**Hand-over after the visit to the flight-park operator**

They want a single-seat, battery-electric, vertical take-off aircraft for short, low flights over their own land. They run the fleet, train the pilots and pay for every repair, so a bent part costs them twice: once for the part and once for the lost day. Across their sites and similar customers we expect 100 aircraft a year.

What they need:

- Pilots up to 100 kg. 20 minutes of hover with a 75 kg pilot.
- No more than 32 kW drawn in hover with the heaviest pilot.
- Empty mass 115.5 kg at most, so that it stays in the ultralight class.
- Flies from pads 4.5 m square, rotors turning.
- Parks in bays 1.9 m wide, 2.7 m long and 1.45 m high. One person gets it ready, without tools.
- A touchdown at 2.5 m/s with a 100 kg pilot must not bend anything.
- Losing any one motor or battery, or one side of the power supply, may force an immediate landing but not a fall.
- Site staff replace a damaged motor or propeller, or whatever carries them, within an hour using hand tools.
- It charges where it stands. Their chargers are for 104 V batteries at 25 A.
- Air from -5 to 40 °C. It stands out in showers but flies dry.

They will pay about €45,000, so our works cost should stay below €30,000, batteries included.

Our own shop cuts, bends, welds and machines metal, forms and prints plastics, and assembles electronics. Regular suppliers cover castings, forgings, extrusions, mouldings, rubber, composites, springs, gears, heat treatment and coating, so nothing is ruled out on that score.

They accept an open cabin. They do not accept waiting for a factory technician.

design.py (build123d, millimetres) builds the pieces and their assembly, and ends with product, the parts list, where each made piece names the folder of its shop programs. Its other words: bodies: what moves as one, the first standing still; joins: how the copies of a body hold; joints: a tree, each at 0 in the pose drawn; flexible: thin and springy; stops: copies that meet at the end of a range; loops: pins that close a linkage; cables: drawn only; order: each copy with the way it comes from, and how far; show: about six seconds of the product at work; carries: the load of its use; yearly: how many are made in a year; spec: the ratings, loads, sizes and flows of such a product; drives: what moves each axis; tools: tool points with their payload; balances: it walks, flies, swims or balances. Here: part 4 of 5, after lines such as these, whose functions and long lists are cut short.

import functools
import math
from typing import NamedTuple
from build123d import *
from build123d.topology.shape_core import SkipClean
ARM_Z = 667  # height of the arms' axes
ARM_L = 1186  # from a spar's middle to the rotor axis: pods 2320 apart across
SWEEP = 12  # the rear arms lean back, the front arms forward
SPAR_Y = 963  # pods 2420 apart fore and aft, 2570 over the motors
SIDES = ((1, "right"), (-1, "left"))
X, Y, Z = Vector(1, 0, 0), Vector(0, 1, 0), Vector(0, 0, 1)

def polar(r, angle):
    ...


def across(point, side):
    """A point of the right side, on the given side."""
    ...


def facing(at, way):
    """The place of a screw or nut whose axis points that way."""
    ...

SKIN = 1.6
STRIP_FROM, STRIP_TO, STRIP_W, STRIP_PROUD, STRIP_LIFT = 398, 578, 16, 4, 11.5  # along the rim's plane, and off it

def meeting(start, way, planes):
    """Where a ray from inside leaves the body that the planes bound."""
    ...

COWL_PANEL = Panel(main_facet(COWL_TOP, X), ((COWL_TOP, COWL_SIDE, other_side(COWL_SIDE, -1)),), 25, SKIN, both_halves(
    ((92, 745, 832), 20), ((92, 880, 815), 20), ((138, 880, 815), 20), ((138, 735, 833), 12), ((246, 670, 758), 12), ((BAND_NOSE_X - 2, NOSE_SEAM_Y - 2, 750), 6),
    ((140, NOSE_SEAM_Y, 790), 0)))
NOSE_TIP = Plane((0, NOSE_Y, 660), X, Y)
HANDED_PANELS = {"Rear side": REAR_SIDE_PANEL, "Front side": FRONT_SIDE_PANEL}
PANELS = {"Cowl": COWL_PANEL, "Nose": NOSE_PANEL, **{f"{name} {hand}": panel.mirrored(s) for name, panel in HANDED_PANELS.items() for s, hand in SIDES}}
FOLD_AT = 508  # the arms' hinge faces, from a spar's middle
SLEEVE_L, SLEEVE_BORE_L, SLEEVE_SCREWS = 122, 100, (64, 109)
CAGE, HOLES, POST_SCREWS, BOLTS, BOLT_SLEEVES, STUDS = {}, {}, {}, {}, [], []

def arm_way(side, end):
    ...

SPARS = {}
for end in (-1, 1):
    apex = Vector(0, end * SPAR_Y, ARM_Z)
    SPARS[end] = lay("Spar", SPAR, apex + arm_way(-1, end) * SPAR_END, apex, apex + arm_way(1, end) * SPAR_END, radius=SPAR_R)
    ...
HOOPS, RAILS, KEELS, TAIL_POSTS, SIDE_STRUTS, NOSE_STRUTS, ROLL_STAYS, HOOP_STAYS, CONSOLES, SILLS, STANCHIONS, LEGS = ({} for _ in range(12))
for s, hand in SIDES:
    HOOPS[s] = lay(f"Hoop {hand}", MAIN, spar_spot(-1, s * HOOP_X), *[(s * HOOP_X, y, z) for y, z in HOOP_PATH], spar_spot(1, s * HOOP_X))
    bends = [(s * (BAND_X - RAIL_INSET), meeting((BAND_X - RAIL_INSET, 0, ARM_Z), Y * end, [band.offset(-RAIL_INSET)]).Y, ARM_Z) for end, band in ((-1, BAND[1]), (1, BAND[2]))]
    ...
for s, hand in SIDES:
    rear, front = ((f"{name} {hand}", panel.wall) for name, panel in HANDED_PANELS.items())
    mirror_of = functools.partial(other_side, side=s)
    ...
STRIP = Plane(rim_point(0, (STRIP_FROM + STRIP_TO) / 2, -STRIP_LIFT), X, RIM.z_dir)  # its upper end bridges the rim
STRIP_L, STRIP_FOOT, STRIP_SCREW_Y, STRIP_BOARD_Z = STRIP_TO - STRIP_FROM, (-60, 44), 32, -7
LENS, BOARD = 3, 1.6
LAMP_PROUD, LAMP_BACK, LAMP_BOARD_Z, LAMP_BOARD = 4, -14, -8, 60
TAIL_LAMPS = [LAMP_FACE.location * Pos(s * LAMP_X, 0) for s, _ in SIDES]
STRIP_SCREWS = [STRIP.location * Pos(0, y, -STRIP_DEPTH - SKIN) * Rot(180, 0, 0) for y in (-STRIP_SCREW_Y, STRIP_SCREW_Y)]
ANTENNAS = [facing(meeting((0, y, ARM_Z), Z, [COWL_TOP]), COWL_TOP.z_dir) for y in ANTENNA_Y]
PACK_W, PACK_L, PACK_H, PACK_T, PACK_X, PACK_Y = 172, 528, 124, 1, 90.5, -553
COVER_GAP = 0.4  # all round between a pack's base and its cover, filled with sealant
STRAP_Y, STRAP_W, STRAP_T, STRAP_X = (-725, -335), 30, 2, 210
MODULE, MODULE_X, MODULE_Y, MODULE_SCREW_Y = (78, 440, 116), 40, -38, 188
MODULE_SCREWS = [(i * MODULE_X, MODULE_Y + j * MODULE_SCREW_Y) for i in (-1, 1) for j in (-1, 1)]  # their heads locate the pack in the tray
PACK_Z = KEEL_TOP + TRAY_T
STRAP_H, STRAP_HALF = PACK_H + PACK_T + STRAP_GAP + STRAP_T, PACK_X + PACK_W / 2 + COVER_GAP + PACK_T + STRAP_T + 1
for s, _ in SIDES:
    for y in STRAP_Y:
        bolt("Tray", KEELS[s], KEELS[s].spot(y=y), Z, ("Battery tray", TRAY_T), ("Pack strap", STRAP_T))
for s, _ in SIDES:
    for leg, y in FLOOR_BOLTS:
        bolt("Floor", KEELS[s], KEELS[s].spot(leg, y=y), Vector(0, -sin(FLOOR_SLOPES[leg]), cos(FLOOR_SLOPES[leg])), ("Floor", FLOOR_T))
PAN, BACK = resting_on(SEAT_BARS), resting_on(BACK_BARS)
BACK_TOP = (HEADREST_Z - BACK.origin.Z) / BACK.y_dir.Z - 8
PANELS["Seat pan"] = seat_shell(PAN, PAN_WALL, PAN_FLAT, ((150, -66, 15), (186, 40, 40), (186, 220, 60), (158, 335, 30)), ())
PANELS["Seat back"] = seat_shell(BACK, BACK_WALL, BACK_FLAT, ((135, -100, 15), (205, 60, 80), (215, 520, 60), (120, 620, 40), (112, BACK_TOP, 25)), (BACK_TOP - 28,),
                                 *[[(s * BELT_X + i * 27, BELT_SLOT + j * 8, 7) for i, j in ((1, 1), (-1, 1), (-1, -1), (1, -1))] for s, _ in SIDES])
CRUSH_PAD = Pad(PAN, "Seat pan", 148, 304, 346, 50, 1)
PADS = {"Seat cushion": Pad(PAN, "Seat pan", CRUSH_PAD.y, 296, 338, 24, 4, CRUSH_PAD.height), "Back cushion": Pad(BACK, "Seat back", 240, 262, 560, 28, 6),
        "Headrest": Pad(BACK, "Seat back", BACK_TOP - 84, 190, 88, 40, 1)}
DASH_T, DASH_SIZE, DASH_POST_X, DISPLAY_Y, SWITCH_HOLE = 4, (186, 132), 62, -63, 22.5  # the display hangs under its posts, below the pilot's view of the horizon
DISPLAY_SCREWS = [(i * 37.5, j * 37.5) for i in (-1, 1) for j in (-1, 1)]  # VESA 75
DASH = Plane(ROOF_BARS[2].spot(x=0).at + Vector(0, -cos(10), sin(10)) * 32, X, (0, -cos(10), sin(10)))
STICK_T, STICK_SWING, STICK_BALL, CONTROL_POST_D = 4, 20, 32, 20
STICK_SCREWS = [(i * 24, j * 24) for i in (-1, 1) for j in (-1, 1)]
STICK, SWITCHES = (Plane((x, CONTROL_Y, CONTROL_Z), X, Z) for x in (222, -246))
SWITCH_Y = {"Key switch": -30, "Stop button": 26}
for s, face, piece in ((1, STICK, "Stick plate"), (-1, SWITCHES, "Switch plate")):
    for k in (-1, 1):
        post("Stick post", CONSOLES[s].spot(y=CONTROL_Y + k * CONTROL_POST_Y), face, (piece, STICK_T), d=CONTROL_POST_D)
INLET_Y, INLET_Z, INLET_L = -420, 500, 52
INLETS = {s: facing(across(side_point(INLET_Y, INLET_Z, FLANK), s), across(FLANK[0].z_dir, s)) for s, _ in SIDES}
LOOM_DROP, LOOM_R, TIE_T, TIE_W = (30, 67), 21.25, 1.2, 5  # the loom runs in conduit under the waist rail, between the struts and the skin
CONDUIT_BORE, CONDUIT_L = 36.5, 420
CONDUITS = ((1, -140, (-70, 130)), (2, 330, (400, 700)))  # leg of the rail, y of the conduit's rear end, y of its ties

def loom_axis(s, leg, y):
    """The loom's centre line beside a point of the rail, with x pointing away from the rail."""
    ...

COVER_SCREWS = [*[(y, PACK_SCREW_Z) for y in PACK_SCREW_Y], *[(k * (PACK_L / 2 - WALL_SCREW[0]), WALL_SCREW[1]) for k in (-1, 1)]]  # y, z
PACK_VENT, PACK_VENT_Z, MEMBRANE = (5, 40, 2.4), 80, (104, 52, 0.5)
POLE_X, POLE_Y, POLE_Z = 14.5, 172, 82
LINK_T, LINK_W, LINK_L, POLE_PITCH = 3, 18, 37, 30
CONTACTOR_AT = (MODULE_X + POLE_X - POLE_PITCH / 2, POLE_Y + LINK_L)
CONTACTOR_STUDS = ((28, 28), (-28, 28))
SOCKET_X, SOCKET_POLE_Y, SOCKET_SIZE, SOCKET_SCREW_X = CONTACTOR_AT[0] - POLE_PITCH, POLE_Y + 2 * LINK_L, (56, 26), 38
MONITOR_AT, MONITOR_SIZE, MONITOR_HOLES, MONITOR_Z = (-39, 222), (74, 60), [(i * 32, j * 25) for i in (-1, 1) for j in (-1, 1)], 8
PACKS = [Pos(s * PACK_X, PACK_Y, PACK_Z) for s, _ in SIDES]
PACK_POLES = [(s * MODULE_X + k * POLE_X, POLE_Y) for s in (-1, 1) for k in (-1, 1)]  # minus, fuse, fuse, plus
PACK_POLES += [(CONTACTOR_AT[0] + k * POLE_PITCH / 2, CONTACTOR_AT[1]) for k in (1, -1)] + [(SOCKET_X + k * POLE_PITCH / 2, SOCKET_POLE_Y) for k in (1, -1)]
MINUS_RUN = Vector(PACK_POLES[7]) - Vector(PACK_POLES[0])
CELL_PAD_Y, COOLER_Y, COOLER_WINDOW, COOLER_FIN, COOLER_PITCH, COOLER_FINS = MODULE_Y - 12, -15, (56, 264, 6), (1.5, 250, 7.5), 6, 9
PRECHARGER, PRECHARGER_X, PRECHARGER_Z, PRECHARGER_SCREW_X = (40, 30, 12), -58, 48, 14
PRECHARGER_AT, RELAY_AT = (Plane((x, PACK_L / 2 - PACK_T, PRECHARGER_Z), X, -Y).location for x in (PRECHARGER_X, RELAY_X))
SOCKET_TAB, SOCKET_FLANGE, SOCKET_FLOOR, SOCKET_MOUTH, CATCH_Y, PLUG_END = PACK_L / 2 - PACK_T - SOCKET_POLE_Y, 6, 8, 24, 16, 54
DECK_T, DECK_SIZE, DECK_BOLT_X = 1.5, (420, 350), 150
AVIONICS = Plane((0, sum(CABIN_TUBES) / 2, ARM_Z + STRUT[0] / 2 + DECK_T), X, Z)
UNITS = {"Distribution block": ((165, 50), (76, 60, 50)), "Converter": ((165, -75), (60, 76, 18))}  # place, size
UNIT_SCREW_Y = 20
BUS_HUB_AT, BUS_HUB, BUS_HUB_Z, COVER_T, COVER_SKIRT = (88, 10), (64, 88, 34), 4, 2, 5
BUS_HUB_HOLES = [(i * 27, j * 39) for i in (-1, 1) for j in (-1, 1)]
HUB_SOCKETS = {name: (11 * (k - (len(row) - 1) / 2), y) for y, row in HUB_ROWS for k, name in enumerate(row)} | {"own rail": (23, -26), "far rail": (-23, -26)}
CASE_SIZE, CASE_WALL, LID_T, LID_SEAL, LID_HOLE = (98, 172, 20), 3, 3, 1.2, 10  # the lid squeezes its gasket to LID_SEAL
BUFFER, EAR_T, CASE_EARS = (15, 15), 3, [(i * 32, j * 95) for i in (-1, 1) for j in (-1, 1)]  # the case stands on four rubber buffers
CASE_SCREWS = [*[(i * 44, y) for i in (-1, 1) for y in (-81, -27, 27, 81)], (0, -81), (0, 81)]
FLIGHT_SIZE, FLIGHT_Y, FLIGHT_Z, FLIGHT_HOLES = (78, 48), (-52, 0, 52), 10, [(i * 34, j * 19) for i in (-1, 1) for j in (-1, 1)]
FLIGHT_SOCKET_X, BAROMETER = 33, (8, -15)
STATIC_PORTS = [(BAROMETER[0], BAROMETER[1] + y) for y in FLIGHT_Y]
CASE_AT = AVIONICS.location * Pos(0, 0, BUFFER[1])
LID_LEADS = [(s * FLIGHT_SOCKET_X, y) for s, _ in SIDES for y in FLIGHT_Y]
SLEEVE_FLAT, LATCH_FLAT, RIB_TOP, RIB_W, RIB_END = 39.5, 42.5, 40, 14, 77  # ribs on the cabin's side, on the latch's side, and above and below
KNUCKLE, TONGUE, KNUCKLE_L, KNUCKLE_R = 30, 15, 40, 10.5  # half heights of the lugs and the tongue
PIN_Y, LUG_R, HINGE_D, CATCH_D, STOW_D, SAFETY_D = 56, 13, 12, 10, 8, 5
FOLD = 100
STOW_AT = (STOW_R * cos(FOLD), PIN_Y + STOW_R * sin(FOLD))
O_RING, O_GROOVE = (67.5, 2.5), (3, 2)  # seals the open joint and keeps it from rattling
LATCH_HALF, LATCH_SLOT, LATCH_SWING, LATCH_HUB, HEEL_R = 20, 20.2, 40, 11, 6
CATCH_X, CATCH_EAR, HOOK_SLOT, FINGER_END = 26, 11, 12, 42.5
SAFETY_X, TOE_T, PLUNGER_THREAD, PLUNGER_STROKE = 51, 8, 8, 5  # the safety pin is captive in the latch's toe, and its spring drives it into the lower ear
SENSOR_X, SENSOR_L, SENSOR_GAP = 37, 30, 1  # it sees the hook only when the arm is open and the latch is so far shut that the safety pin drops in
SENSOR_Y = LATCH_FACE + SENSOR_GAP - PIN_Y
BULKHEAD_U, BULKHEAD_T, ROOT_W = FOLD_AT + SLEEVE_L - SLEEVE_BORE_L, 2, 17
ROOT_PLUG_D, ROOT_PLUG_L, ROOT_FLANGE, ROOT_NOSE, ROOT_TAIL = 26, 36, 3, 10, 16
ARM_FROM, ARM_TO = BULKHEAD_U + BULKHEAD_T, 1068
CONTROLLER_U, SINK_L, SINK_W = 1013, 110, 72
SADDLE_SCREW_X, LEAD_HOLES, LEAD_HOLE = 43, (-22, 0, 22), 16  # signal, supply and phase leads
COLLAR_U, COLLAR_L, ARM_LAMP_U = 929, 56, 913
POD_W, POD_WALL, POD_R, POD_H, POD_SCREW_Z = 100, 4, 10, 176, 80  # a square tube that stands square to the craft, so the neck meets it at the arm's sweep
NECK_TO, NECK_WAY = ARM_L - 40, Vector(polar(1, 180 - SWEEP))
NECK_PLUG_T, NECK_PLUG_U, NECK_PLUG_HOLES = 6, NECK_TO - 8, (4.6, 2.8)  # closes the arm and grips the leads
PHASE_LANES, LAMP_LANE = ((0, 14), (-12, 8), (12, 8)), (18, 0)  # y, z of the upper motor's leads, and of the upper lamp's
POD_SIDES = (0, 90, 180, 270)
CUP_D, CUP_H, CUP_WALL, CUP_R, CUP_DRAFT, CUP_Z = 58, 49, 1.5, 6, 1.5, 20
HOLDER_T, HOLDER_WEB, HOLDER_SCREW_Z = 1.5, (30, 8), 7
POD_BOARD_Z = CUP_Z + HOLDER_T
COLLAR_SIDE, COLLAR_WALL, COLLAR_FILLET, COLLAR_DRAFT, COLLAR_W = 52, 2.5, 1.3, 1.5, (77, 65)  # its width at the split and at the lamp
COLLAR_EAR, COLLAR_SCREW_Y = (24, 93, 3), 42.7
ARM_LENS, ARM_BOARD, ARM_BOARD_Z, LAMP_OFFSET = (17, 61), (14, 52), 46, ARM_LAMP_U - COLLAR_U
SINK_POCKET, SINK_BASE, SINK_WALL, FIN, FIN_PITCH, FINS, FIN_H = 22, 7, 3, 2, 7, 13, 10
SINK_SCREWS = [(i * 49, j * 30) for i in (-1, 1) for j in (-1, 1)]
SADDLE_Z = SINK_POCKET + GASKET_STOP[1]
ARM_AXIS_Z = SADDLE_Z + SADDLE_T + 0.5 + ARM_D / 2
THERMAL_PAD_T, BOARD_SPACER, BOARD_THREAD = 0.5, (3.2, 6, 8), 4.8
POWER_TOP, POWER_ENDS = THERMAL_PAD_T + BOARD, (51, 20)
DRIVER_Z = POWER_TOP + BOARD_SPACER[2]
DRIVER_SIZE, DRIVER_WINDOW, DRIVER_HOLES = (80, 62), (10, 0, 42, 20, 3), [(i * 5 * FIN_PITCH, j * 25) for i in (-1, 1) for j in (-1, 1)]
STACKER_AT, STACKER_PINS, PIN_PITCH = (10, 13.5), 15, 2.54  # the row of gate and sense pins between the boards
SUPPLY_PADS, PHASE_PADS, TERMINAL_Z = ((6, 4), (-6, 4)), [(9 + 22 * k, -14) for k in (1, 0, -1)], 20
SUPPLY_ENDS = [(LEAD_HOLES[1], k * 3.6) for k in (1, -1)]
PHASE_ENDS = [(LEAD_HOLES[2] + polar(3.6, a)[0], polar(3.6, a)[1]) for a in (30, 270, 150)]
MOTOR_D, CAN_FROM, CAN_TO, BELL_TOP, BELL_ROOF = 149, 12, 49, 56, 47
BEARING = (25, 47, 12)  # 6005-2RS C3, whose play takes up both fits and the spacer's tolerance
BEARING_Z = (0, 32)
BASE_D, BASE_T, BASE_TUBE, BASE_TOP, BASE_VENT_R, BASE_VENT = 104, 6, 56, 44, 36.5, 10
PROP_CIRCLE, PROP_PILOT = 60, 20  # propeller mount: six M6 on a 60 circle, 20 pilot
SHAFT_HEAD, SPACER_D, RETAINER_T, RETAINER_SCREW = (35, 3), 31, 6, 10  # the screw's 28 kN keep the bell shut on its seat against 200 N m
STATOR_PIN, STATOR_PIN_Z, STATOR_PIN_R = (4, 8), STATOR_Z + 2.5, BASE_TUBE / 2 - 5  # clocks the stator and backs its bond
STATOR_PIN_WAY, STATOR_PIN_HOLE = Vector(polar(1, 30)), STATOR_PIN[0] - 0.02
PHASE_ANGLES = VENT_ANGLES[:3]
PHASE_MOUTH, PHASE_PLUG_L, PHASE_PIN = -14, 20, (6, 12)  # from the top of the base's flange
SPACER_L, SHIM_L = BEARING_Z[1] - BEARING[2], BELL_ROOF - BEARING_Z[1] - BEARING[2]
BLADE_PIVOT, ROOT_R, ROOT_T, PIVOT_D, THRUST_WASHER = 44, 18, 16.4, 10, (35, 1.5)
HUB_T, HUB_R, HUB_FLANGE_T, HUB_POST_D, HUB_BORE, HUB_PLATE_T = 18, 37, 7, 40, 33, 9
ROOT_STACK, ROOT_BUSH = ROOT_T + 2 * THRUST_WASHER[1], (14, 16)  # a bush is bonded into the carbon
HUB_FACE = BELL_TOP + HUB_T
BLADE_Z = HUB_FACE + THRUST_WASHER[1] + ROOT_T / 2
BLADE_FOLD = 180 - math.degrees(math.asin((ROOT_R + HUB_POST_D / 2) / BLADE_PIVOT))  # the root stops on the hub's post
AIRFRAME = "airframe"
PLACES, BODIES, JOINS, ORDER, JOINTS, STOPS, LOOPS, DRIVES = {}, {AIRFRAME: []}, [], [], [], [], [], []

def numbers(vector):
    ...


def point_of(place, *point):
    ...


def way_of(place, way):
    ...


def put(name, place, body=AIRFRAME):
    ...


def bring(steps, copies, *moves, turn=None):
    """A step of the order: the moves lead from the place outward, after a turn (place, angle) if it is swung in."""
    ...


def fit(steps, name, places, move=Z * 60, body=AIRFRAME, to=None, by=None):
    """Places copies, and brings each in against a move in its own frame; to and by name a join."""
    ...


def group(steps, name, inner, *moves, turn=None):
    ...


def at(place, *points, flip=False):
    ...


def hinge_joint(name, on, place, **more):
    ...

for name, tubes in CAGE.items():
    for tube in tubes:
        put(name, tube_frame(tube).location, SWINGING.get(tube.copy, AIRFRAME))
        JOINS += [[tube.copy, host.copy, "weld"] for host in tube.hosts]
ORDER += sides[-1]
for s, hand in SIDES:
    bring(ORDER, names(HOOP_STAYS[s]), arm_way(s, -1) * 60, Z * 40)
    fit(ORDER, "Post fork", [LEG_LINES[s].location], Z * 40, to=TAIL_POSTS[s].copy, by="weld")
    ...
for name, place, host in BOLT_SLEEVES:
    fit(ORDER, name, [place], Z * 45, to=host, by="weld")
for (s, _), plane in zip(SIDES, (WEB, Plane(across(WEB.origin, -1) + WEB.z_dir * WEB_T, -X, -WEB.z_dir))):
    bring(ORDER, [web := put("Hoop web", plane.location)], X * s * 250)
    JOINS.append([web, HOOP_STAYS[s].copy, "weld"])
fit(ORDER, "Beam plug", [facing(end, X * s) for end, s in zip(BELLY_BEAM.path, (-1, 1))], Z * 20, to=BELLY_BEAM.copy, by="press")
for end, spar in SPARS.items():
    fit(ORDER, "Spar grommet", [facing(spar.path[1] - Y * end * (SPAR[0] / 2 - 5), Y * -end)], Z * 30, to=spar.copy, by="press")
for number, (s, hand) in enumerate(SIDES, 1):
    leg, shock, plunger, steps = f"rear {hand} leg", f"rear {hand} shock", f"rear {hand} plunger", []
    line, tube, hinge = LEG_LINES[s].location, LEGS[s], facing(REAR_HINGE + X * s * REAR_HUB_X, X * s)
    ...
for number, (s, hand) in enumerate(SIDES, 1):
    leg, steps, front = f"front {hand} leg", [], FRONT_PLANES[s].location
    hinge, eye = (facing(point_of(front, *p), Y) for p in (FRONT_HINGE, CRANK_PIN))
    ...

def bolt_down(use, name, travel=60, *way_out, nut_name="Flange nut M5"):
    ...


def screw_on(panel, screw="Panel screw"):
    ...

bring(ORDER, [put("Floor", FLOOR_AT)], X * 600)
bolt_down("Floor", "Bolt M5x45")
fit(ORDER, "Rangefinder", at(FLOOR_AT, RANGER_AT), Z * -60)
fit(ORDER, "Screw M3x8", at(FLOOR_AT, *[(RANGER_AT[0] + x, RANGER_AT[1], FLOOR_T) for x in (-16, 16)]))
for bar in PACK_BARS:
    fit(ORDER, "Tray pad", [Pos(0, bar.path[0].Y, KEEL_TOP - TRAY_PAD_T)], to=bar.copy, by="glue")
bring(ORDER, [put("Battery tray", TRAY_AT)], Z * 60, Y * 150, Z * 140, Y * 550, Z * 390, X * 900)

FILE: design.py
for (s, hand), pack in zip(SIDES, PACKS):
    steps = []
    base = fit(steps, "Pack base", [pack])
    sides_of = lambda x: [pack * facing((k * x, y, z), X * k) for k, _ in SIDES for y, z in COVER_SCREWS]
    socket_at = pack * Pos(SOCKET_X, PACK_L / 2 - PACK_T, POLE_Z - 2)
    socket_screws = lambda y: [socket_at * facing((k * SOCKET_SCREW_X, y, 0), Y) for k, _ in SIDES]
    fit(steps, "Clinch nut", [p * Rot(180, 0, 0) for p in sides_of(PACK_W / 2 - PACK_T) + socket_screws(0)], Z * 15, to=base, by="press")
    monitor = [(MONITOR_AT[0] + x, MONITOR_AT[1] + y) for x, y in MONITOR_HOLES]
    studs = [(CONTACTOR_AT[0] + x, CONTACTOR_AT[1] + y) for x, y in CONTACTOR_STUDS]
    fit(steps, "Standoff", at(pack, *monitor), Z * -20, to=base, by="press")
    fit(steps, "Stud", at(pack, *studs), Z * -20, to=base, by="press")
    fit(steps, "Monitor board", at(pack, (*MONITOR_AT, MONITOR_Z)), Z * 130)
    fit(steps, "Screw M3x8", at(pack, *[(*p, MONITOR_Z + BOARD) for p in monitor]), Z * 130)
    fit(steps, "Contactor", at(pack, (*CONTACTOR_AT, PACK_T)), Z * 130)
    fit(steps, "Lock nut M4", at(pack, *[(*p, PACK_T + 4) for p in studs]), Z * 130)
    for name, place in (("Precharger", pack * PRECHARGER_AT), ("Charge relay", pack * RELAY_AT)):
        bring(steps, [put(name, place)], Y * -5, Z * 100)
        fit(steps, "Screw M3x8", at(place, *[(k * PRECHARGER_SCREW_X, 0, -PACK_T) for k, _ in SIDES], flip=True))
    socket = fit(steps, "Pack socket", [socket_at], Y * 50)
    fit(steps, "Screw M4x12", socket_screws(PACK_T + SOCKET_FLANGE))
    fit(steps, "Cell module", at(pack, *[(k * MODULE_X, MODULE_Y, PACK_T) for k, _ in SIDES]), Z * 130)
    fit(steps, "Screw M6x12", at(pack, *MODULE_SCREWS, flip=True))
    fit(steps, "Vent membrane", [pack * Plane((0, -PACK_L / 2, PACK_VENT_Z), X, -Y).location], to=base, by="glue")
    fit(steps, "Fuse", at(pack, (0, POLE_Y, POLE_Z)))
    middle = lambda a, b: pack * Pos(*((Vector(PACK_POLES[a]) + Vector(PACK_POLES[b])) / 2 + Z * POLE_Z))
    fit(steps, "Plus link", [middle(3, 4) * Rot(0, 0, 90), middle(5, 6) * Rot(0, 0, 90)])
    fit(steps, "Minus link", [middle(0, 7) * Rot(0, 0, math.degrees(math.atan2(MINUS_RUN.Y, MINUS_RUN.X)))])
    fit(steps, "Screw M6x12", at(pack, *[(*p, POLE_Z + LINK_T) for p in PACK_POLES]))
    fit(steps, "Cell pad", at(pack, (0, CELL_PAD_Y, PACK_T + MODULE[2])), to=f"Cell module-{len(PLACES['Cell module'])}", by="glue")
    fit(steps, "Pack cover", at(pack, (0, 0, PACK_H + PACK_T), flip=True), Z * -140)  # its laps and the corner reliefs are bedded in sealant, which is left undrawn
    fit(steps, "Screw M4x6", sides_of(PACK_W / 2 + COVER_GAP + PACK_T))
    group(ORDER, f"{hand} pack", steps, Z * 60, Y * 215, Z * 140, Y * 635, Z * 390, X * s * 800)
    fit(ORDER, "Pack plug", [socket_at], Y * 40, to=socket, by="snap")
for y, shift in zip(STRAP_Y, (140, 12)):
    steps, place = [], Pos(0, y, PACK_Z + STRAP_H) * Rot(180, 0, 0)
    strap = fit(steps, "Pack strap", [place])
    fit(steps, "Strap pad", at(place, (0, 0, STRAP_T)), to=strap, by="glue")
    group(ORDER, f"padded {strap.lower()}", steps, Z * 60, Y * shift, Z * 155, Y * (250 - shift - y), Z * 375, X * 900)
bolt_down("Tray", "Bolt M5x50")

deck, computer = [], []
deck_copy = fit(deck, "Avionics deck", [AVIONICS.location * Pos(0, 0, -DECK_T)])
UNITS_AT = {(name, s): AVIONICS.location * Pos(s * x, y) for name, ((x, y), _) in UNITS.items() for s, _ in SIDES}
for (name, s), place in UNITS_AT.items():
    fit(deck, name, [place])
    fit(deck, "Screw M4x8", at(place, *[(0, k * UNIT_SCREW_Y, -DECK_T) for k in (-1, 1)], flip=True))
BUS_HUBS = {s: AVIONICS.location * Pos(s * BUS_HUB_AT[0], BUS_HUB_AT[1]) for s, _ in SIDES}
for place in BUS_HUBS.values():
    fit(deck, "Hub spacer", at(place, *BUS_HUB_HOLES))
    fit(deck, "Hub board", at(place, (0, 0, BUS_HUB_Z)))
    fit(deck, "Hub cover", [place])
    fit(deck, "Lid screw", at(place, *[(*hole, -DECK_T) for hole in BUS_HUB_HOLES], flip=True))
fit(deck, "Buffer", at(AVIONICS.location, *CASE_EARS))
fit(deck, "Screw M4x6", at(AVIONICS.location, *[(*ear, -DECK_T) for ear in CASE_EARS], flip=True))
case = fit(computer, "Computer case", [CASE_AT])
fit(computer, "Static vent", at(CASE_AT, *STATIC_PORTS, flip=True), Z * 20, to=case, by="glue")
fit(computer, "Flight board", at(CASE_AT, *[(0, y, FLIGHT_Z) for y in FLIGHT_Y]))
fit(computer, "Housing screw", at(CASE_AT, *[(x, y + row, FLIGHT_Z + BOARD) for row in FLIGHT_Y for x, y in FLIGHT_HOLES]))
fit(computer, "Lid gasket", at(CASE_AT, (0, 0, CASE_SIZE[2])))
LID_TOP = CASE_AT * Pos(0, 0, CASE_SIZE[2] + LID_SEAL + LID_T)
lid = fit(computer, "Computer lid", at(LID_TOP, (0, 0, -LID_T)))
fit(computer, "Lid screw", at(LID_TOP, *CASE_SCREWS))
fit(computer, "Lid grommet", at(LID_TOP, *LID_LEADS), to=lid, by="press")
group(deck, "flight computer", computer, Z * 80)
fit(deck, "Screw M4x8", at(CASE_AT, *[(*ear, EAR_T) for ear in CASE_EARS]))
group(ORDER, "avionics", deck, Z * 55, Y * 620, Z * 60, X * 900)
bolt_down("Deck", "Bolt M5x35")

# ---------------------------------------------------------------- seat and controls
shells = {name: put(name, PANELS[name].frame.location) for name in ("Seat back", "Seat pan")}
bring(ORDER, [shells["Seat back"]], X * 900, turn=(facing(BACK.from_local_coords((0, BACK_TOP, 0)), X), 68))
bring(ORDER, [shells["Seat pan"]], Z * 610, X * 900)
bolt_down("Seat back", "Bolt M5x35", 300, Y * -60, Z * -150)
bolt_down("Seat pan", "Bolt M5x40", 300, Y * 45, X * 600)
screw_on("Seat back")
crush_pad = fit(ORDER, "Crush pad", [CRUSH_PAD.place], Z * 60, to=shells["Seat pan"], by="glue")  # all pads are on hook-and-loop tape, so that they lift off the bolts
for name, pad in PADS.items():
    fit(ORDER, name, [pad.place], Z * 60, to=crush_pad if pad.lift else shells[pad.shell], by="glue")
ORDER.append({"put": [put("Harness", Pos())], "in_place": "threaded"})
bolt_down("Lap belt", "Anchor bolt", nut_name="Anchor nut")

dash, switches, stick = [], [], []
fit(dash, "Dash plate", at(DASH.location, (0, 0, -DASH_T)))
fit(dash, "Display", at(DASH.location, (0, DISPLAY_Y, 0)))
fit(dash, "Screw M4x12", at(DASH.location, *[(x, DISPLAY_Y + y, -DASH_T) for x, y in DISPLAY_SCREWS], flip=True))
group(ORDER, "dash", dash, DASH.z_dir * 60, Vector(0, -160, 30), X * 600)
screw_on("Dash plate", "Screw M5x12")
fit(switches, "Switch plate", at(SWITCHES.location, (0, 0, -STICK_T)))
for name, y in SWITCH_Y.items():
    fit(switches, name, at(SWITCHES.location, (0, y, 0)))
    fit(switches, "Switch nut", at(SWITCHES.location, (0, y, -STICK_T), flip=True))
group(ORDER, "switches", switches, Z * 60, X * -300)
screw_on("Switch plate", "Screw M5x12")
STICK_PIVOT = STICK.location * Pos(0, 0, STICK_BALL)
fit(stick, "Stick plate", at(STICK.location, (0, 0, -STICK_T)))
bring(stick, [put("Stick base", STICK.location), put("Stick grip", STICK_PIVOT, "stick")], Z * 40)
fit(stick, "Screw M4x12", at(STICK.location, *[(x, y, -STICK_T) for x, y in STICK_SCREWS], flip=True))
group(ORDER, "side stick", stick, Z * 20, X * 300)
screw_on("Stick plate", "Screw M5x12")
JOINTS.append({"name": "stick", "type": "ball", "on": AIRFRAME, "moves": "stick", "at": numbers(STICK_PIVOT.position), "axis": [0, 0, 1],
               "range": {"tilt": [-STICK_SWING, STICK_SWING], "lean": [-STICK_SWING, STICK_SWING], "turn": [-15, 15]},
               "holds_by": ["Stick grip-1", "Stick base-1"]})  # it keeps no setting: the unit's own spring centres it
for s, _ in SIDES:
    for leg, start, ties in CONDUITS:
        bring(ORDER, [conduit := put("Loom conduit", loom_axis(s, leg, start).location)], X * s * 200)
        for y in ties:
            axis = loom_axis(s, leg, y)
            ORDER.append({"put": [tie := put("Loom tie", axis.location * Pos(-math.hypot(*LOOM_DROP), 0))], "in_place": "tied"})
            JOINS += [[tie, RAILS[s].copy, "tie"], [tie, conduit, "tie"]]

# ---------------------------------------------------------------- skin and lamps
fairing, cowl = [], []
for place, skins in STUDS:
    stud = fit(ORDER, "Bonding stud", [place], Z * 25)
    JOINS += [[f"{skin}-1", stud, "glue"] for skin in skins]  # elastic polyurethane, which lets the skin grow and is cut with a wire; the bond line is left undrawn
bring(ORDER, [put("Tail tub", Pos())], Z * -37, Y * -520)
fairing_copy = fit(fairing, "Hoop fairing", [Pos()])
for place in TAIL_LAMPS:
    housing = fit(fairing, "Tail lamp housing", [place], Z * -40, to=fairing_copy, by="glue")
    fit(fairing, "Tail lamp board", at(place, (0, 0, LAMP_BOARD_Z - BOARD)), Z * -30, to=housing, by="glue")
    fit(fairing, "Tail lens", at(place, (0, 0, LAMP_PROUD - LENS)), to=housing, by="glue")
housing = fit(fairing, "Strip housing", [STRIP.location])
fit(fairing, "Housing screw", STRIP_SCREWS)
fit(fairing, "Strip board", at(STRIP.location, (0, 0, STRIP_BOARD_Z - BOARD)), to=housing, by="glue")
fit(fairing, "Strip lens", at(STRIP.location, (0, 0, STRIP_PROUD - LENS)), to=housing, by="glue")
group(ORDER, "fairing", fairing, Z * 40, Y * -700)
for s, hand in SIDES:
    for name in (f"{panel} {hand}" for panel in HANDED_PANELS):
        panel, move = put(name, PANELS[name].frame.location), X * s * 300
        if name.startswith("Rear"):
            bring(steps := [], [panel], move)
            fit(steps, "Charge inlet", [INLETS[s]])
            fit(steps, "Switch nut", at(INLETS[s], (0, 0, -SKIN), flip=True))
            group(ORDER, name.lower(), steps, move)
        else:
            bring(ORDER, [panel], move)
        screw_on(name)
fit(cowl, "Cowl", [COWL_PANEL.frame.location])
fit(cowl, "Antenna", ANTENNAS)
fit(cowl, "Antenna nut", [p for place in ANTENNAS for p in at(place, (0, 0, -SKIN), flip=True)])
group(ORDER, "cowl", cowl, Vector(0, 50, 40), Y * 400)
screw_on("Cowl")

fit(ORDER, "Nose", [NOSE_TIP.location], Z * 250)
screw_on("Nose")


# ---------------------------------------------------------------- arms, motors and propellers
class Arm(NamedTuple):
    name: str
    side: int
    end: int
    lamp: str
    glow: str  # the colour inside its pod
    spin: int  # of the upper rotor: 1 is anticlockwise from above
    poses: tuple  # the upper and the lower propeller's angle from x

    @property
    def frame(self):
        return Plane((0, self.end * SPAR_Y, ARM_Z), arm_way(self.side, self.end), Z).location

    @property
    def cabin(self):
        """The side of the arm's own y that faces the cabin."""
        return -self.side * self.end

    @property
    def hinge(self):
        return self.frame * Pos(FOLD_AT, 0) * Rot(180 * (self.cabin < 0), 0, 0)

    @property
    def pod(self):
        return self.frame * Pos(ARM_L, 0) * Rot(0, 0, self.cabin * SWEEP)

    def motor(self, up):
        return self.pod * Pos(0, 0, up * POD_H / 2) * Rot(180 * (up < 0), 0, 0)

    def rotor(self, up):
        return Pos(self.motor(up).position) * Rot(0, 0, self.poses[up < 0]) * Rot(180 * (up < 0), 0, 0)

    def controller(self, k):
        return self.frame * Plane((CONTROLLER_U, k * ARM_AXIS_Z, 0), X, Y * -k).location


ARMS = (Arm("rear right", 1, -1, "red", "green", -1, (-76, 20)), Arm("rear left", -1, -1, "green", "red", 1, (143, 116)),
        Arm("front right", 1, 1, "green", "red", 1, (38, 46)), Arm("front left", -1, 1, "red", "green", -1, (143, 143)))
LEVELS = ((1, "upper"), (-1, "lower"))
BLADE_STOWED, PIN_OUT = 75, 75
# Sized for 231 kg at take-off: 124 of pieces, 7 of cables and a pilot of 100. 0.36 N m an ampere, so 89 V at top speed.
# A pod hovers on 565 N at 1690 rpm and 21.3 N m, and gives 1110 N at top speed and peak torque, the upper rotor alone 690 N.
RATED_NM, PEAK_NM, TOP_RPM, POD_THRUST = 24.5, 42, 2360, 1110
SPUN, PARKED, STOWED, PULLED, UNLATCHED, FOLDED, PINNED = ({} for _ in range(7))


def build_motor(arm, up, rotor):
    motor, spun, steps, bell_steps, body = arm.motor(up), arm.rotor(up), [], [], f"{arm.name} arm"
    base = fit(steps, "Motor base", [motor], body=body)
    poles = at(motor, *[(*polar(BASE_VENT_R, angle), BASE_T) for angle in PHASE_ANGLES])
    sockets = fit(steps, "Phase socket", poles, body=body, to=base, by="press")
    races = []
    for z, move in zip(BEARING_Z, (Z * -40, Z * 40)):
        if races:
            fit(steps, "Bearing spacer", at(motor, (0, 0, BEARING[2])), body=rotor)
        outer, inner = put("Bearing outer ring", motor * Pos(0, 0, z), body), put("Bearing inner ring", motor * Pos(0, 0, z), rotor)
        bring(steps, [outer, inner], way_of(motor, move))
        JOINS.append([outer, base, "press"])
        races.append(inner)
    fit(steps, "Stator pin", [motor * facing(STATOR_PIN_WAY * STATOR_PIN_R + Z * STATOR_PIN_Z, STATOR_PIN_WAY)], Z * 40, body, to=base, by="press")
    stator = put("Stator", motor, body)
    bring(steps, [stator, put("Winding", motor, body)], way_of(motor, Z * 50))
    JOINS.append([stator, base, "glue"])
    bell = fit(bell_steps, "Bell", [spun], body=rotor)
    magnets = fit(bell_steps, "Magnet ring", [spun], Z * -40, rotor, to=bell, by="glue")
    shaft = fit(bell_steps, "Shaft", [motor], Z * 70, rotor, to=bell, by="press")
    fit(bell_steps, "Bell spacer", at(motor, (0, 0, BELL_ROOF - SHIM_L)), Z * -60, rotor)
    JOINS.extend([race, shaft, "press"] for race in races)
    group(steps, rotor, bell_steps, way_of(motor, Z * 60))
    fit(steps, "Retainer", at(motor, (0, 0, -RETAINER_T)), Z * -30, rotor)
    fit(steps, "Retainer screw", at(motor, (0, 0, -RETAINER_T), flip=True), Z * 30, rotor, to=shaft, by="glue")  # thread locker; the torque passes from the bell to the hub, not through it
    plugs = fit(steps, "Phase plug", [pole * Pos(0, 0, PHASE_MOUTH) for pole in poles], Z * -30, body)
    JOINS.extend([*pair, "press"] for pair in zip(plugs, sockets))
    hinge_joint(rotor, body, Pos(motor.position))
    DRIVES.append({"joint": rotor, "by": [stator, magnets], "rated": RATED_NM, "peak": PEAK_NM, "speed": TOP_RPM * 6})
    return steps


def build_controller(arm, k):
    place, steps, body = arm.controller(k), [], f"{arm.name} arm"
    fit(steps, "Heat sink", [place], body=body)
    fit(steps, "Thermal pad", [place], body=body)
    power = fit(steps, "Power board", at(place, (0, 0, THERMAL_PAD_T)), body=body)
    stacker = fit(steps, "Board stacker", at(place, (*STACKER_AT, POWER_TOP)), body=body, to=power, by="solder")
    fit(steps, "Board spacer", at(place, *[(*hole, POWER_TOP) for hole in DRIVER_HOLES]), body=body)
    fit(steps, "Driver board", at(place, (0, 0, DRIVER_Z)), body=body, to=stacker, by="solder")
    fit(steps, "Screw M3x16", at(place, *[(*hole, DRIVER_Z + BOARD) for hole in DRIVER_HOLES]), body=body)
    fit(steps, "Gasket", at(place, (0, 0, SINK_POCKET)), body=body)
    return steps


def cross_screws(steps, hinge, way, body):
    fit(steps, "Cross screw", [hinge * facing((way * x, -LATCH_FLAT, 0), -Y) for x in SLEEVE_SCREWS], Z * 100, body)
    fit(steps, "Lock nut M6", [hinge * facing((way * x, SLEEVE_FLAT, 0), Y) for x in SLEEVE_SCREWS], Z * 20, body)


def build_arm(arm):
    frame, body, steps, pod = arm.frame, f"{arm.name} arm", [], []
    tube = fit(steps, "Arm tube", [frame], body=body)
    halves = [frame * Plane((COLLAR_U, 0, 0), X, Y * k).location for k in (-arm.side, arm.side)]
    for half in halves:
        collar = fit(steps, "Lamp collar", [half], body=body)
        fit(steps, f"Arm lamp board {arm.lamp}", at(half, (LAMP_OFFSET, 0, ARM_BOARD_Z)), body=body, to=collar, by="glue")
        fit(steps, f"Arm lens {arm.lamp}", at(half, (LAMP_OFFSET, 0, COLLAR_SIDE - LENS)), body=body, to=collar, by="glue")
    for name, half in zip(("Collar screw", "Lock nut M3"), halves):
        fit(steps, name, at(half, *[(0, k * COLLAR_SCREW_Y, COLLAR_EAR[2]) for k in (-1, 1)]), body=body)
    cage = fit(pod, "Pod cage", [arm.pod * Rot(180 * (arm.cabin < 0), 0, 0)], body=body)
    neck = fit(pod, "Neck", [frame], X * -40, body, to=cage, by="weld")
    JOINS.append([neck, tube, "glue"])
    group(steps, f"{arm.name} pod", pod, way_of(frame, X * 140))
    for up, level in LEVELS:
        place = arm.controller(up * arm.cabin)
        saddle = fit(steps, "Saddle", [place], Z * -40, body)  # bedded in sealant, which is left undrawn
        fit(steps, "Screw M5x16", at(place, *[(j * SADDLE_SCREW_X, 0, SADDLE_Z) for j in (-1, 1)], flip=True), body=body)
        fit(steps, "Lead grommet", at(place, *[(x, 0, SADDLE_Z) for x in LEAD_HOLES], flip=True), body=body, to=saddle, by="press")
        group(steps, f"{arm.name} {level} controller", build_controller(arm, up * arm.cabin), way_of(place, Z * -60))
        fit(steps, "Sink screw", at(place, *[(x, y, -SINK_BASE) for x, y in SINK_SCREWS], flip=True), body=body)
    plug = put("Neck plug", frame * Plane((NECK_PLUG_U, 0, 0), Y, X).location, body)
    bring(steps, [plug], way_of(frame, X * 14), Z * 130)
    JOINS.append([plug, neck, "press"])
    lamp, centre = [], arm.pod
    holder = fit(lamp, "Pod lamp holder", [centre], body=body)
    for up, _ in LEVELS:
        fit(lamp, f"Arm lamp board {arm.glow}", at(centre, (0, 0, up * POD_BOARD_Z), flip=up < 0), body=body, to=holder, by="glue")
        fit(lamp, f"Pod lens {arm.glow}", at(centre, (0, 0, up * CUP_Z), flip=up < 0), body=body, to=holder, by="glue")
    group(steps, f"{arm.name} pod lamp", lamp, Z * 170)
    fit(steps, "Lid screw", [centre * facing((POD_W / 2, 0, k * HOLDER_SCREW_Z), X) for k in (-1, 1)], Z * 25, body)
    for up, level in LEVELS:
        group(steps, f"{arm.name} {level} motor", build_motor(arm, up, f"{arm.name} {level} rotor"), Z * up * 60)
        fit(steps, "Screw M6x12", [centre * facing((*polar(POD_W / 2, a), up * POD_SCREW_Z), polar(1, a)) for a in POD_SIDES], Z * 25, body)
    bulkhead, sockets = [], [frame * facing((BULKHEAD_U, 0, up * ROOT_W), -X) for up, _ in LEVELS]
    fit(bulkhead, "Root bulkhead", [frame * Plane((BULKHEAD_U, 0, 0), Y, X).location], body=body, to=tube, by="glue")
    fit(bulkhead, "Root socket", sockets, Z * 30, body)
    fit(bulkhead, "Switch nut", [frame * Plane((ARM_FROM, 0, up * ROOT_W), Y, X).location for up, _ in LEVELS], Z * 30, body)
    group(steps, f"{arm.name} bulkhead", bulkhead, way_of(frame, X * -40))
    outer = fit(steps, "Outer hinge", [arm.hinge], X * -120, body, to=tube, by="glue")
    fit(steps, "Root plug", [socket * Pos(0, 0, ROOT_FLANGE) for socket in sockets], Z * 50, body)  # screwed on while the arm is held off its hinge, or folded
    cross_screws(steps, arm.hinge, 1, body)
    fit(steps, "Lock sensor", [arm.hinge * facing((SENSOR_X, SENSOR_Y, 0), -Y)], body=body)
    fit(steps, "Sensor nut", [arm.hinge * facing((SENSOR_X, -LATCH_FLAT, 0), -Y)], Z * 30, body)
    fit(steps, "Hinge bush", [arm.hinge * facing((0, PIN_Y, k * TONGUE), Z * k) for k in (-1, 1)], Z * 40, body, to=outer, by="press")
    catch = fit(steps, "Catch pin", at(arm.hinge, (CATCH_X, -PIN_Y, -KNUCKLE)), Z * 70, body, to=outer, by="glue")  # a light press, with retaining compound
    return steps, outer, catch


def build_propeller(arm, up, level, pose):
    rotor, hand, steps = f"{arm.name} {level} rotor", arm.spin * up, []
    hub = arm.rotor(up)
    centre = Pos(hub.position) * Rot(0, 0, pose)
    turn = way_of(arm.frame, X)
    SPUN[rotor] = hand * 1080
    PARKED[rotor] = round((math.degrees(math.atan2(turn.Y, turn.X)) + 90 - pose) % 360)
    hub_copy = fit(steps, "Hub", at(hub, (0, 0, BELL_TOP)), body=rotor)
    pivots = lambda z: at(hub, *[(k * BLADE_PIVOT, 0, z) for k in (1, -1)])
    washers = fit(steps, "Thrust washer", pivots(HUB_FACE), body=rotor)
    for k, washer in enumerate(washers):
        name, place = f"{arm.name} {level} blade {k + 1}", centre * Rot(0, 0, 180 * k) * Pos(BLADE_PIVOT, 0, up * BLADE_Z)
        copy = fit(bushed := [], "Blade anticlockwise" if hand > 0 else "Blade clockwise", [place], X * 60, name)
        fit(bushed, "Root bush", at(place, (0, 0, -ROOT_BUSH[1] / 2)), Z * 30, name, to=copy, by="glue")
        group(steps, name, bushed, way_of(place, X * 60))
        hinge_joint(name, rotor, place, range=[-round(BLADE_FOLD, 1), round(BLADE_FOLD, 1)], holds_by=[washer, copy])
        STOPS.extend({"joint": name, "at": j * round(BLADE_FOLD, 1), "between": [copy, hub_copy]} for j in (-1, 1))
        STOWED[name] = BLADE_STOWED * (1 - 2 * k)
    fit(steps, "Thrust washer", pivots(BLADE_Z + ROOT_T / 2), body=rotor)
    fit(steps, "Hub plate", at(hub, (0, 0, HUB_FACE + ROOT_STACK)), body=rotor)
    fit(steps, "Blade screw", pivots(HUB_FACE + ROOT_STACK + HUB_PLATE_T), body=rotor, to=hub_copy, by="glue")  # thread locker
    group(ORDER, f"{arm.name} {level} propeller", steps, Z * up * 60)
    fit(ORDER, "Hub screw", at(hub, *[(*polar(PROP_CIRCLE / 2, a), BELL_TOP + HUB_FLANGE_T) for a in range(30, 360, 60)]), Z * 70, rotor)


for arm in ARMS:
    body, lock, pin, stow = (f"{arm.name} {part}" for part in ("arm", "latch", "safety pin", "stow pin"))
    upright = lambda x, y, z: arm.frame * Pos(FOLD_AT + x, arm.cabin * y, z)
    inner = fit(ORDER, "Inner hinge", [arm.hinge], X * 130, to=SPARS[arm.end].copy, by="glue")
    cross_screws(ORDER, arm.hinge, -1, AIRFRAME)
    fit(ORDER, "Hinge seal", [arm.hinge * facing((O_RING[1] / 2 - O_GROOVE[1], 0, 0), X)], Z * 40, to=inner, by="glue")
    arm_steps, outer, catch = build_arm(arm)
    group(ORDER, body, arm_steps, way_of(arm.frame, X * 100))
    fit(ORDER, "Hinge screw", [upright(0, PIN_Y, KNUCKLE)], Z * 100)
    fit(ORDER, "Lock nut M10", [upright(0, PIN_Y, -KNUCKLE) * Rot(180, 0, 0)], Z * 30)
    pivot, outward = arm.hinge * Pos(0, -PIN_Y) * Rot(180, 0, 0), way_of(arm.hinge, Y * -60)
    bring(ORDER, [hook := put("Latch right" if arm.cabin > 0 else "Latch left", upright(0, -PIN_Y, 0), lock)], outward, turn=(pivot, LATCH_SWING * 0.75))
    fit(ORDER, "Pivot screw", [upright(0, -PIN_Y, RIB_TOP)], Z * 110)
    fit(ORDER, "Lock nut M8", [upright(0, -PIN_Y, -RIB_TOP) * Rot(180, 0, 0)], Z * 30)
    pin_at, stow_at = upright(SAFETY_X, -PIN_Y, TOE_T - LATCH_HALF), upright(*STOW_AT, KNUCKLE)
    bring(ORDER, [plunger := put("Plunger body", pin_at, lock), safety := put("Safety pin", pin_at, pin)], Z * (TOE_T + PLUNGER_STROKE + 1), outward)
    fit(ORDER, "Stow pin", [stow_at], Z * PIN_OUT, stow)
    for (up, level), pose in zip(LEVELS, arm.poses):
        build_propeller(arm, up, level, pose)
    PULLED[pin], PULLED[stow], UNLATCHED[lock], FOLDED[body], PINNED[stow] = PLUNGER_STROKE, PIN_OUT, LATCH_SWING, FOLD, 0
    ready = {name: value for state in (PARKED, STOWED, PULLED, UNLATCHED) for name, value in state.items() if name.startswith(arm.name)}
    hinge_joint(lock, AIRFRAME, pivot, range=[0, LATCH_SWING], after={pin: PLUNGER_STROKE}, holds_by=[safety, outer])
    JOINTS.append({"name": pin, "type": "slide", "on": lock, "moves": pin, "at": numbers(pin_at.position), "axis": [0, 0, 1], "range": [0, PLUNGER_STROKE]})
    JOINTS.append({"name": stow, "type": "slide", "on": AIRFRAME, "moves": stow, "at": numbers(stow_at.position), "axis": [0, 0, 1], "range": [0, PIN_OUT], "comes_out": True})
    STOPS += [{"joint": pin, "at": value, "between": [safety, plunger]} for value in (0, PLUNGER_STROKE)]
    hinge_joint(body, AIRFRAME, arm.hinge * Pos(0, PIN_Y), range=[0, FOLD], after=ready, holds_by=[hook, catch])
    JOINTS.insert(0, JOINTS.pop())
    STOPS += [{"joint": body, "at": 0, "between": [outer, inner]}, {"joint": body, "at": FOLD, "between": [outer, inner]},
              {"joint": lock, "at": 0, "between": [hook, catch]}, {"joint": lock, "at": LATCH_SWING, "between": [hook, inner]}]


# ================================================================ wiring
CABLES = []
RED, BLACK, GREY = "red rubber", "black rubber", "#303236 rubber"
SUPPLY_D, PACK_LEAD_D, TIE_D, PHASE_D, CHARGE_D, BUS_D, THIN_D = 6, 12, 10, 5, 8, 4, 3  # 10, 50, 35 and 6 mm2 silicone wire; three kinds of multicore, the charging lead with two ETFE cores of 4 mm2
LANYARD_D = 1.5
PHASE_LIFT, PHASE_RAMP, PHASE_TURNS = 2.6, 4, (8, 8, 40)  # each phase lead lies flat on its pad and lifts over the MOSFETs; the heights in the cage at which the three turn to their plugs
LANE, SOCKET_H, INLET_H, LEAD_Z = 6.2, 4.2, 10, 22
# Each rail, with the leads of its hub, crosses the fold in a stiff corrugated sleeve of its own, one above and one below the cross screws. It ends in the root plug and slides in the spar.
# The looms are made up on the bench and drawn in through the spar's middle hole, root plug first.
GUARD_D, GUARD_FROM = 20, -200
PLUG_TAIL_U, SOCKET_TAIL_U = BULKHEAD_U - ROOT_FLANGE - ROOT_PLUG_L, BULKHEAD_U + ROOT_TAIL
COIL_FROM, COIL_PITCH, COIL_R, COIL_QUARTERS = 60, 80, 19, 11  # a loose coil in the spar gives the fold its slack
REAR_LOOM = ((135, -640, 716), (125, -845, 690))
CONDUIT_RUNS = [loom_axis(1, leg, start) for leg, start, _ in CONDUITS]
CONDUIT_ENDS = [tuple(axis.from_local_coords((0, 0, z))) for axis, z in zip(CONDUIT_RUNS, (-50, CONDUIT_L + 45))]
LOOM_KNEE = tuple(meeting(CONDUIT_RUNS[0].origin, Y, [Plane(CONDUIT_RUNS[1].origin, z_dir=Z.cross(CONDUIT_RUNS[1].z_dir) * -1)]))
FRONT_LOOM = ((186, -300, 726), (224, -246, 722), (228, -212, 606), CONDUIT_ENDS[0], LOOM_KNEE, CONDUIT_ENDS[1], (110, 835, 640))
DRIVER_SOCKETS = {"bus": (LEAD_HOLES[0], -3.6), "lamp": (LEAD_HOLES[0], 3.6), "second bus": (-34, 0), "pod lamp": (-34, -8.4)}
MONITOR_SOCKETS = {"low cells": (-14, -24), "high cells": (14, -24), "coil": (30, 3), "relay": (30, -12), "bus": (17, 24), "charger": (2, 24)}
LOOM_SLOTS = sorted(((a * LANE, w * LANE) for w in (0.5, -0.5, 1.5, -1.5) for a in (0.5, -0.5, 1.5, -1.5)), key=lambda slot: math.hypot(*slot))
FREE_SLOTS = {(s, end): list(LOOM_SLOTS) for s, _ in SIDES for end in (-1, 1)}


def cable(d, finish, *route):
    """Straight runs and bends through corners; a corner is a point on the airframe, or (body, point)."""
    bodies, points = zip(*[(c[0], Vector(c[1])) if isinstance(c, tuple) and isinstance(c[0], str) else (AIRFRAME, Vector(c)) for c in route])
    legs = [b - a for a, b in zip(points, points[1:])]
    room = [leg.length * (0.95 if k in (0, len(legs) - 1) else 0.48) for k, leg in enumerate(legs)]
    through = [(bodies[0], points[0], legs[0])]
    for k, (before, after) in enumerate(zip(legs, legs[1:])):
        reach = min(max(4 * d * math.tan(math.radians(before.get_angle(after) / 2)), 4 * d), *room[k:k + 2])
        through += [(bodies[k + 1], points[k + 1] + leg.normalized() * way * reach, leg) for way, leg in ((-1, before), (1, after))]
    through.append((bodies[-1], points[-1], legs[-1]))
    CABLES.append({"d": d, "finish": finish, "through": [[body, numbers(p), numbers(way.normalized())] for body, p, way in through]})


def from_hub(s, name, up=0):
    """Up out of a socket of one hub, to the height at which the leads leave."""
    top = BUS_HUB_Z + BOARD + (INLET_H if name.endswith("rail") else SOCKET_H)
    return [point_of(BUS_HUBS[s], *HUB_SOCKETS[name], z) for z in (top, LEAD_Z + up)]


def loom(socket, s, end, corners=None):
    """From a socket of the hub, or else the distribution block, along the next free lane of one side's loom, to the nose or the tail."""
    across_by, up = FREE_SLOTS[s, end].pop(0)
    if socket:
        start = [*from_hub(s, socket, up * 0.4), point_of(BUS_HUBS[s], s * across_by, end * (BUS_HUB[1] / 2 + 30), LEAD_Z + up * 0.4)]
    else:
        _, length, height = UNITS["Distribution block"][1]
        start = [point_of(UNITS_AT["Distribution block", s], s * across_by, end * (length / 2 + run), height - 14 + up) for run in (0, 30)]
    return [*start, *[across(Vector(p) + Vector(across_by, 0, up), s) for p in (FRONT_LOOM if end > 0 else REAR_LOOM)[:corners]]]


def to_console(socket, s, side):
    """From one hub to the console on a side: out at the conduit's knee, or, from the far hub, along the tube under the seat's front."""
    down = [across(p, s) for p in ((296, 305, 540), (280, 320, 330))]
    inward = ((240, 335, 245), (205, 335, 222), (140, 335, 205))
    under = [*[across(p, s) for p in inward], *[across(p, side) for p in reversed(inward)]]
    return [*loom(socket, s, 1, 5), *down, *under * (s != side)]


def into_spar(arm, inset, v, w):
    """Through the hole in the spar's middle, and round into a lane of one arm."""
    corner = point_of(arm.frame, inset, v, w)
    return [corner - Y * arm.end * 90, corner]


def past_fold(arm, v, w):
    """Round the coil, and through a sleeve in the lane v, w."""
    turns = [polar(COIL_R * (0 < k < COIL_QUARTERS), 90 * k) for k in range(COIL_QUARTERS + 1)]
    coil = [point_of(arm.frame, COIL_FROM + k * COIL_PITCH / 4, v + a, w * (0.4 if k < COIL_QUARTERS else 1) + b) for k, (a, b) in enumerate(turns)]
    return [*coil, *across_fold(arm, v, w)]


def across_fold(arm, v, w):
    return [point_of(arm.frame, FOLD_AT - 110, v, w), *on_arm(arm, arm.frame, (PLUG_TAIL_U, v, w))]


def from_root(arm, v, w):
    """From a root socket, past the cross screws."""
    return on_arm(arm, arm.frame, (SOCKET_TAIL_U, v, w), (FOLD_AT + SLEEVE_L + 20, v, w))


def on_arm(arm, place, *points):
    return [(f"{arm.name} arm", point_of(place, *p)) for p in points]


FEEDS = [(arm, up, up * arm.cabin) for arm in ARMS for up, _ in LEVELS]  # the right block and hub serve the upper motors
for arm, up, k in FEEDS:
    place, inset, w = arm.controller(k), 7.5 + 3.5 * up, up * (ROOT_W - 1)
    cable(GUARD_D, BLACK, point_of(arm.frame, FOLD_AT + GUARD_FROM, 0, up * ROOT_W), *across_fold(arm, 0, up * ROOT_W))
    for finish, (x, y), pad, v in zip((RED, BLACK), SUPPLY_ENDS, SUPPLY_PADS, (3.2, -3.2)):
        cable(SUPPLY_D, finish, *loom(None, up, arm.end), *into_spar(arm, inset, v, w * 0.4), *past_fold(arm, v, w))
        cable(SUPPLY_D, finish, *from_root(arm, v, w), *on_arm(arm, place, (x - 250, y, ARM_AXIS_Z - 4), (x, y, ARM_AXIS_Z - 4), (x, y, TERMINAL_Z), (*pad, DRIVER_Z - 2), (*pad, POWER_TOP)))
    for (x, y), pad, angle, (v, w), turn in zip(PHASE_ENDS, PHASE_PADS, PHASE_ANGLES, PHASE_LANES, PHASE_TURNS):
        lane, vent, lying = ARM_AXIS_Z - (4 if v else 10), polar(BASE_VENT_R, angle), POWER_TOP + PHASE_D / 2
        run = Vector(x, y) - Vector(pad)
        ramp = [Vector(*pad, lying + PHASE_LIFT) + run.normalized() * PHASE_RAMP] * (run.length > 4 * PHASE_D)
        start = [(*pad, lying), *ramp, (x, y, lying + PHASE_LIFT)]
        cable(PHASE_D, BLACK, *on_arm(arm, place, *start, (x, y, lane)), *on_arm(arm, arm.frame, *[(NECK_TO + u, up * v, up * w) for u in (-40, 7)]),
              *on_arm(arm, arm.motor(up), (*vent, turn - POD_H / 2), (*vent, BASE_T + PHASE_MOUTH - PHASE_PLUG_L)))
for arm, up, k in FEEDS:
    place, socket, w = arm.controller(k), DRIVER_Z + BOARD + SOCKET_H, up * (ROOT_W + 4.5)
    (x, y), lamp, second, glow = DRIVER_SOCKETS.values()
    for number, v in enumerate((2.2, -2.2), 2 + arm.side):
        cable(BUS_D, GREY, *loom(f"{arm.name.split()[0]} {number}", up, arm.end), *into_spar(arm, 5.5 + 2.5 * up, v, w * 0.4), *past_fold(arm, v, w))
    cable(BUS_D, GREY, *from_root(arm, k * 2.2, w), *on_arm(arm, place, (x - 130, y, ARM_AXIS_Z - 12), (x, y, ARM_AXIS_Z - 12), (x, y, socket)))
    hole = LEAD_HOLES[0] - 4.2
    cable(BUS_D, GREY, *from_root(arm, -k * 2.2, w),
          *on_arm(arm, arm.controller(-k), (x - 130, 0, ARM_AXIS_Z - 7), (hole, 0, ARM_AXIS_Z - 7), (hole, 0, SADDLE_Z - 4), (*second, socket)))
    back = ARM_LAMP_U - CONTROLLER_U
    cable(THIN_D, GREY, *on_arm(arm, place, (*lamp, socket), (*lamp, ARM_AXIS_Z - 18), (back, 0, ARM_AXIS_Z - 18), (back, 0, ARM_AXIS_Z - ARM_BOARD_Z)))
    hole, lane = LEAD_HOLES[0] + 4.6, [up * v for v in LAMP_LANE]
    cable(THIN_D, GREY, *on_arm(arm, place, (*glow, socket), (*glow, SADDLE_Z - 4), (hole, 0, SADDLE_Z - 4), (hole, 0, ARM_AXIS_Z - 18)),
          *on_arm(arm, arm.frame, (NECK_TO - 40, *lane), (NECK_TO + 10, *lane), (ARM_L, 0, up * 4), (ARM_L, 0, up * POD_BOARD_Z)))

for arm in ARMS:
    w = arm.side * (ROOT_W - 6.5)
    cable(THIN_D, GREY, *loom(f"{arm.name.split()[0]} lock", arm.side, arm.end), *into_spar(arm, 4, 0, w * 0.4), *past_fold(arm, 0, w))
    cable(THIN_D, GREY, *on_arm(arm, arm.frame, (SOCKET_TAIL_U, 0, w), (SOCKET_TAIL_U + 17, 0, w)),
          *on_arm(arm, arm.hinge, (SENSOR_X + 18, 12, 0), (SENSOR_X, 12, 0), (SENSOR_X, SENSOR_Y + SENSOR_L, 0)))
    eye = lambda x, y, z: point_of(arm.frame, FOLD_AT + x, arm.cabin * y, z)
    cable(LANYARD_D, "steel", eye(-KNUCKLE_L, SLEEVE_FLAT + 5, 20), eye(-85, 70, 0), eye(-60, 100, 30), (f"{arm.name} stow pin", eye(STOW_AT[0] - 10, STOW_AT[1], KNUCKLE + 5.5)))

for y in (-10, 10):
    cable(TIE_D, RED if y > 0 else BLACK, *[point_of(UNITS_AT["Distribution block", s], -s * 20, y, z) for s, z in ((1, 50), (1, 92), (-1, 92), (-1, 50))])
for (s, _), pack, lamp, antenna in zip(SIDES, PACKS, TAIL_LAMPS, ANTENNAS):
    (block, converter), hub = (UNITS_AT[name, s] for name in UNITS), BUS_HUBS[s]
    plug = pack * Pos(SOCKET_X, PACK_L / 2 - PACK_T + PLUG_END, POLE_Z - 2)
    for x in (POLE_PITCH / 2, -POLE_PITCH / 2):
        cable(PACK_LEAD_D, BLACK, point_of(plug, x, 0, 0), point_of(plug, x, 48, 0), point_of(block, x, 170, 12), point_of(block, x, 30, 12))
    cable(BUS_D, BLACK, point_of(plug, 0, 0, 7), point_of(plug, 0, 20, 7), point_of(plug, 0, 20, 120), *[point_of(converter, s * x, -20, z) for x, z in ((-65, -80), (-65, 9), (-30, 9))])
    cable(CHARGE_D, BLACK, *[point_of(INLETS[s], 0, 0, -INLET_L - z) for z in (0, 70)], point_of(plug, 0, 105, 120), point_of(plug, 0, 105, -7), point_of(plug, 0, 0, -7))
    cable(BUS_D, GREY, point_of(plug, 0, 0, 0), point_of(plug, 0, 30, 0), point_of(hub, -s * 18, 105, -80), point_of(hub, -s * 18, 105, LEAD_Z), *from_hub(s, "pack")[::-1])
    cable(BUS_D, BLACK, point_of(converter, -s * 30, 15, 9), point_of(hub, s * 12, -70, 9), point_of(hub, 12, -52, LEAD_Z), *from_hub(s, "own rail")[::-1])
    cable(BUS_D, BLACK, point_of(converter, -s * 30, 5, 9), *[point_of(AVIONICS.location, s * x, -118 + s * 4, 9) for x in (80, -70)], point_of(BUS_HUBS[-s], -12, -52, LEAD_Z),
          *from_hub(-s, "far rail")[::-1])
    for k, y in enumerate(FLIGHT_Y):
        outlet, socket = point_of(hub, -s * 36.5, (k - 1) * 20, LEAD_Z), point_of(CASE_AT, s * FLIGHT_SOCKET_X, y, FLIGHT_Z + BOARD + SOCKET_H)
        cable(THIN_D, GREY, *from_hub(s, f"flight {k + 1}"), outlet, outlet + Z * 35, socket + Z * 26, socket)
    foot = lambda place, x, y, z: [point_of(place, x, y, z - 26), point_of(place, x, y, z)]
    for socket, y in zip(("key", "stop"), SWITCH_Y.values()):
        cable(THIN_D, GREY, *to_console(socket, s, -1), *foot(SWITCHES.location, -4, y + s * 3, -40))
    cable(BUS_D, GREY, *to_console("stick", s, 1), *foot(STICK.location, 2, s * 2.5, 0))
    cable(THIN_D, GREY, *loom("antenna", s, 1), (s * 30, 850, 740), point_of(antenna, 0, 0, -50), point_of(antenna, 0, 0, -14))
    cable(THIN_D, GREY, *loom("tail lamp", s, -1, 1), (s * 180, -800, 615), (s * 180, -1055, 615), point_of(lamp, 0, 0, -60), point_of(lamp, 0, 0, LAMP_BOARD_Z - BOARD - SOCKET_H))
    monitor = {name: point_of(pack, MONITOR_AT[0] + x, MONITOR_AT[1] + y, MONITOR_Z + BOARD + SOCKET_H) for name, (x, y) in MONITOR_SOCKETS.items()}
    front = MODULE_Y + MODULE[1] / 2
    cable(THIN_D, GREY, point_of(pack, MONITOR_AT[0] + MONITOR_SOCKETS["low cells"][0], front, 44), monitor["low cells"] + Z * 30, monitor["low cells"])
    cable(THIN_D, GREY, point_of(pack, 4, front, 62), point_of(pack, 2, front + 14, 62), monitor["high cells"] + Z * 44, monitor["high cells"])
    lead_at = lambda x, y: [point_of(pack * PRECHARGER_AT, x, y, PRECHARGER[2] + z) for z in (0, 22)]
    cable(THIN_D, GREY, *lead_at(14, -8), monitor["coil"] + Z * 26, monitor["coil"])
    cable(THIN_D, GREY, *lead_at(4, 0), *[point_of(pack, CONTACTOR_AT[0] - x, CONTACTOR_AT[1] + 6, PRECHARGER_Z) for x in (52, 32)])
    cable(THIN_D, RED, *lead_at(14, 10), *[point_of(pack, SOCKET_X - 14, PACK_L / 2 - PACK_T - y, POLE_Z - 14) for y in (30, 6)])
    for x, (pole_x, pole_y), z in zip((-14, -8), PACK_POLES[4:6], (114, 108)):
        rise, lug = lead_at(x, 8), point_of(pack, pole_x, pole_y + 7, POLE_Z + LINK_T)
        cable(THIN_D, RED, *rise, rise[1] + Z * (z - PRECHARGER_Z - 8), lug + Z * (z - POLE_Z - LINK_T), lug)
    cable(THIN_D, GREY, *[point_of(pack, SOCKET_X, PACK_L / 2 - PACK_T - y, POLE_Z - 14) for y in (6, 19)], monitor["bus"] + Z * 42, monitor["bus"])
    cable(THIN_D, GREY, *[point_of(pack, SOCKET_X - 7, PACK_L / 2 - PACK_T - y, POLE_Z - 14) for y in (6, 19)], monitor["charger"] + Z * 42, monitor["charger"])
    relay_at = lambda x, y, z: point_of(pack * RELAY_AT, x, y, z)
    cable(THIN_D, GREY, relay_at(-20, -8, 16), relay_at(-48, -8, 26), monitor["relay"] + Z * 26, monitor["relay"])
    cable(PHASE_D, RED, relay_at(10, 15, 12), relay_at(10, 62, 12), point_of(pack, PACK_POLES[4][0] + 4, PACK_POLES[4][1] + 6, POLE_Z + 28), point_of(pack, PACK_POLES[4][0] + 4, PACK_POLES[4][1] + 6, POLE_Z + LINK_T))
    cable(PHASE_D, RED, relay_at(-20, 8, 12), relay_at(-36, 8, 12), point_of(pack, SOCKET_X + 8, PACK_L / 2 - PACK_T - 4, POLE_Z - 15))
cable(BUS_D, GREY, *loom("instrument", -1, 1), *[point_of(DASH.location, *p) for p in ((-40, -150, -50), (0, DISPLAY_Y, -40), (0, DISPLAY_Y, 0))])
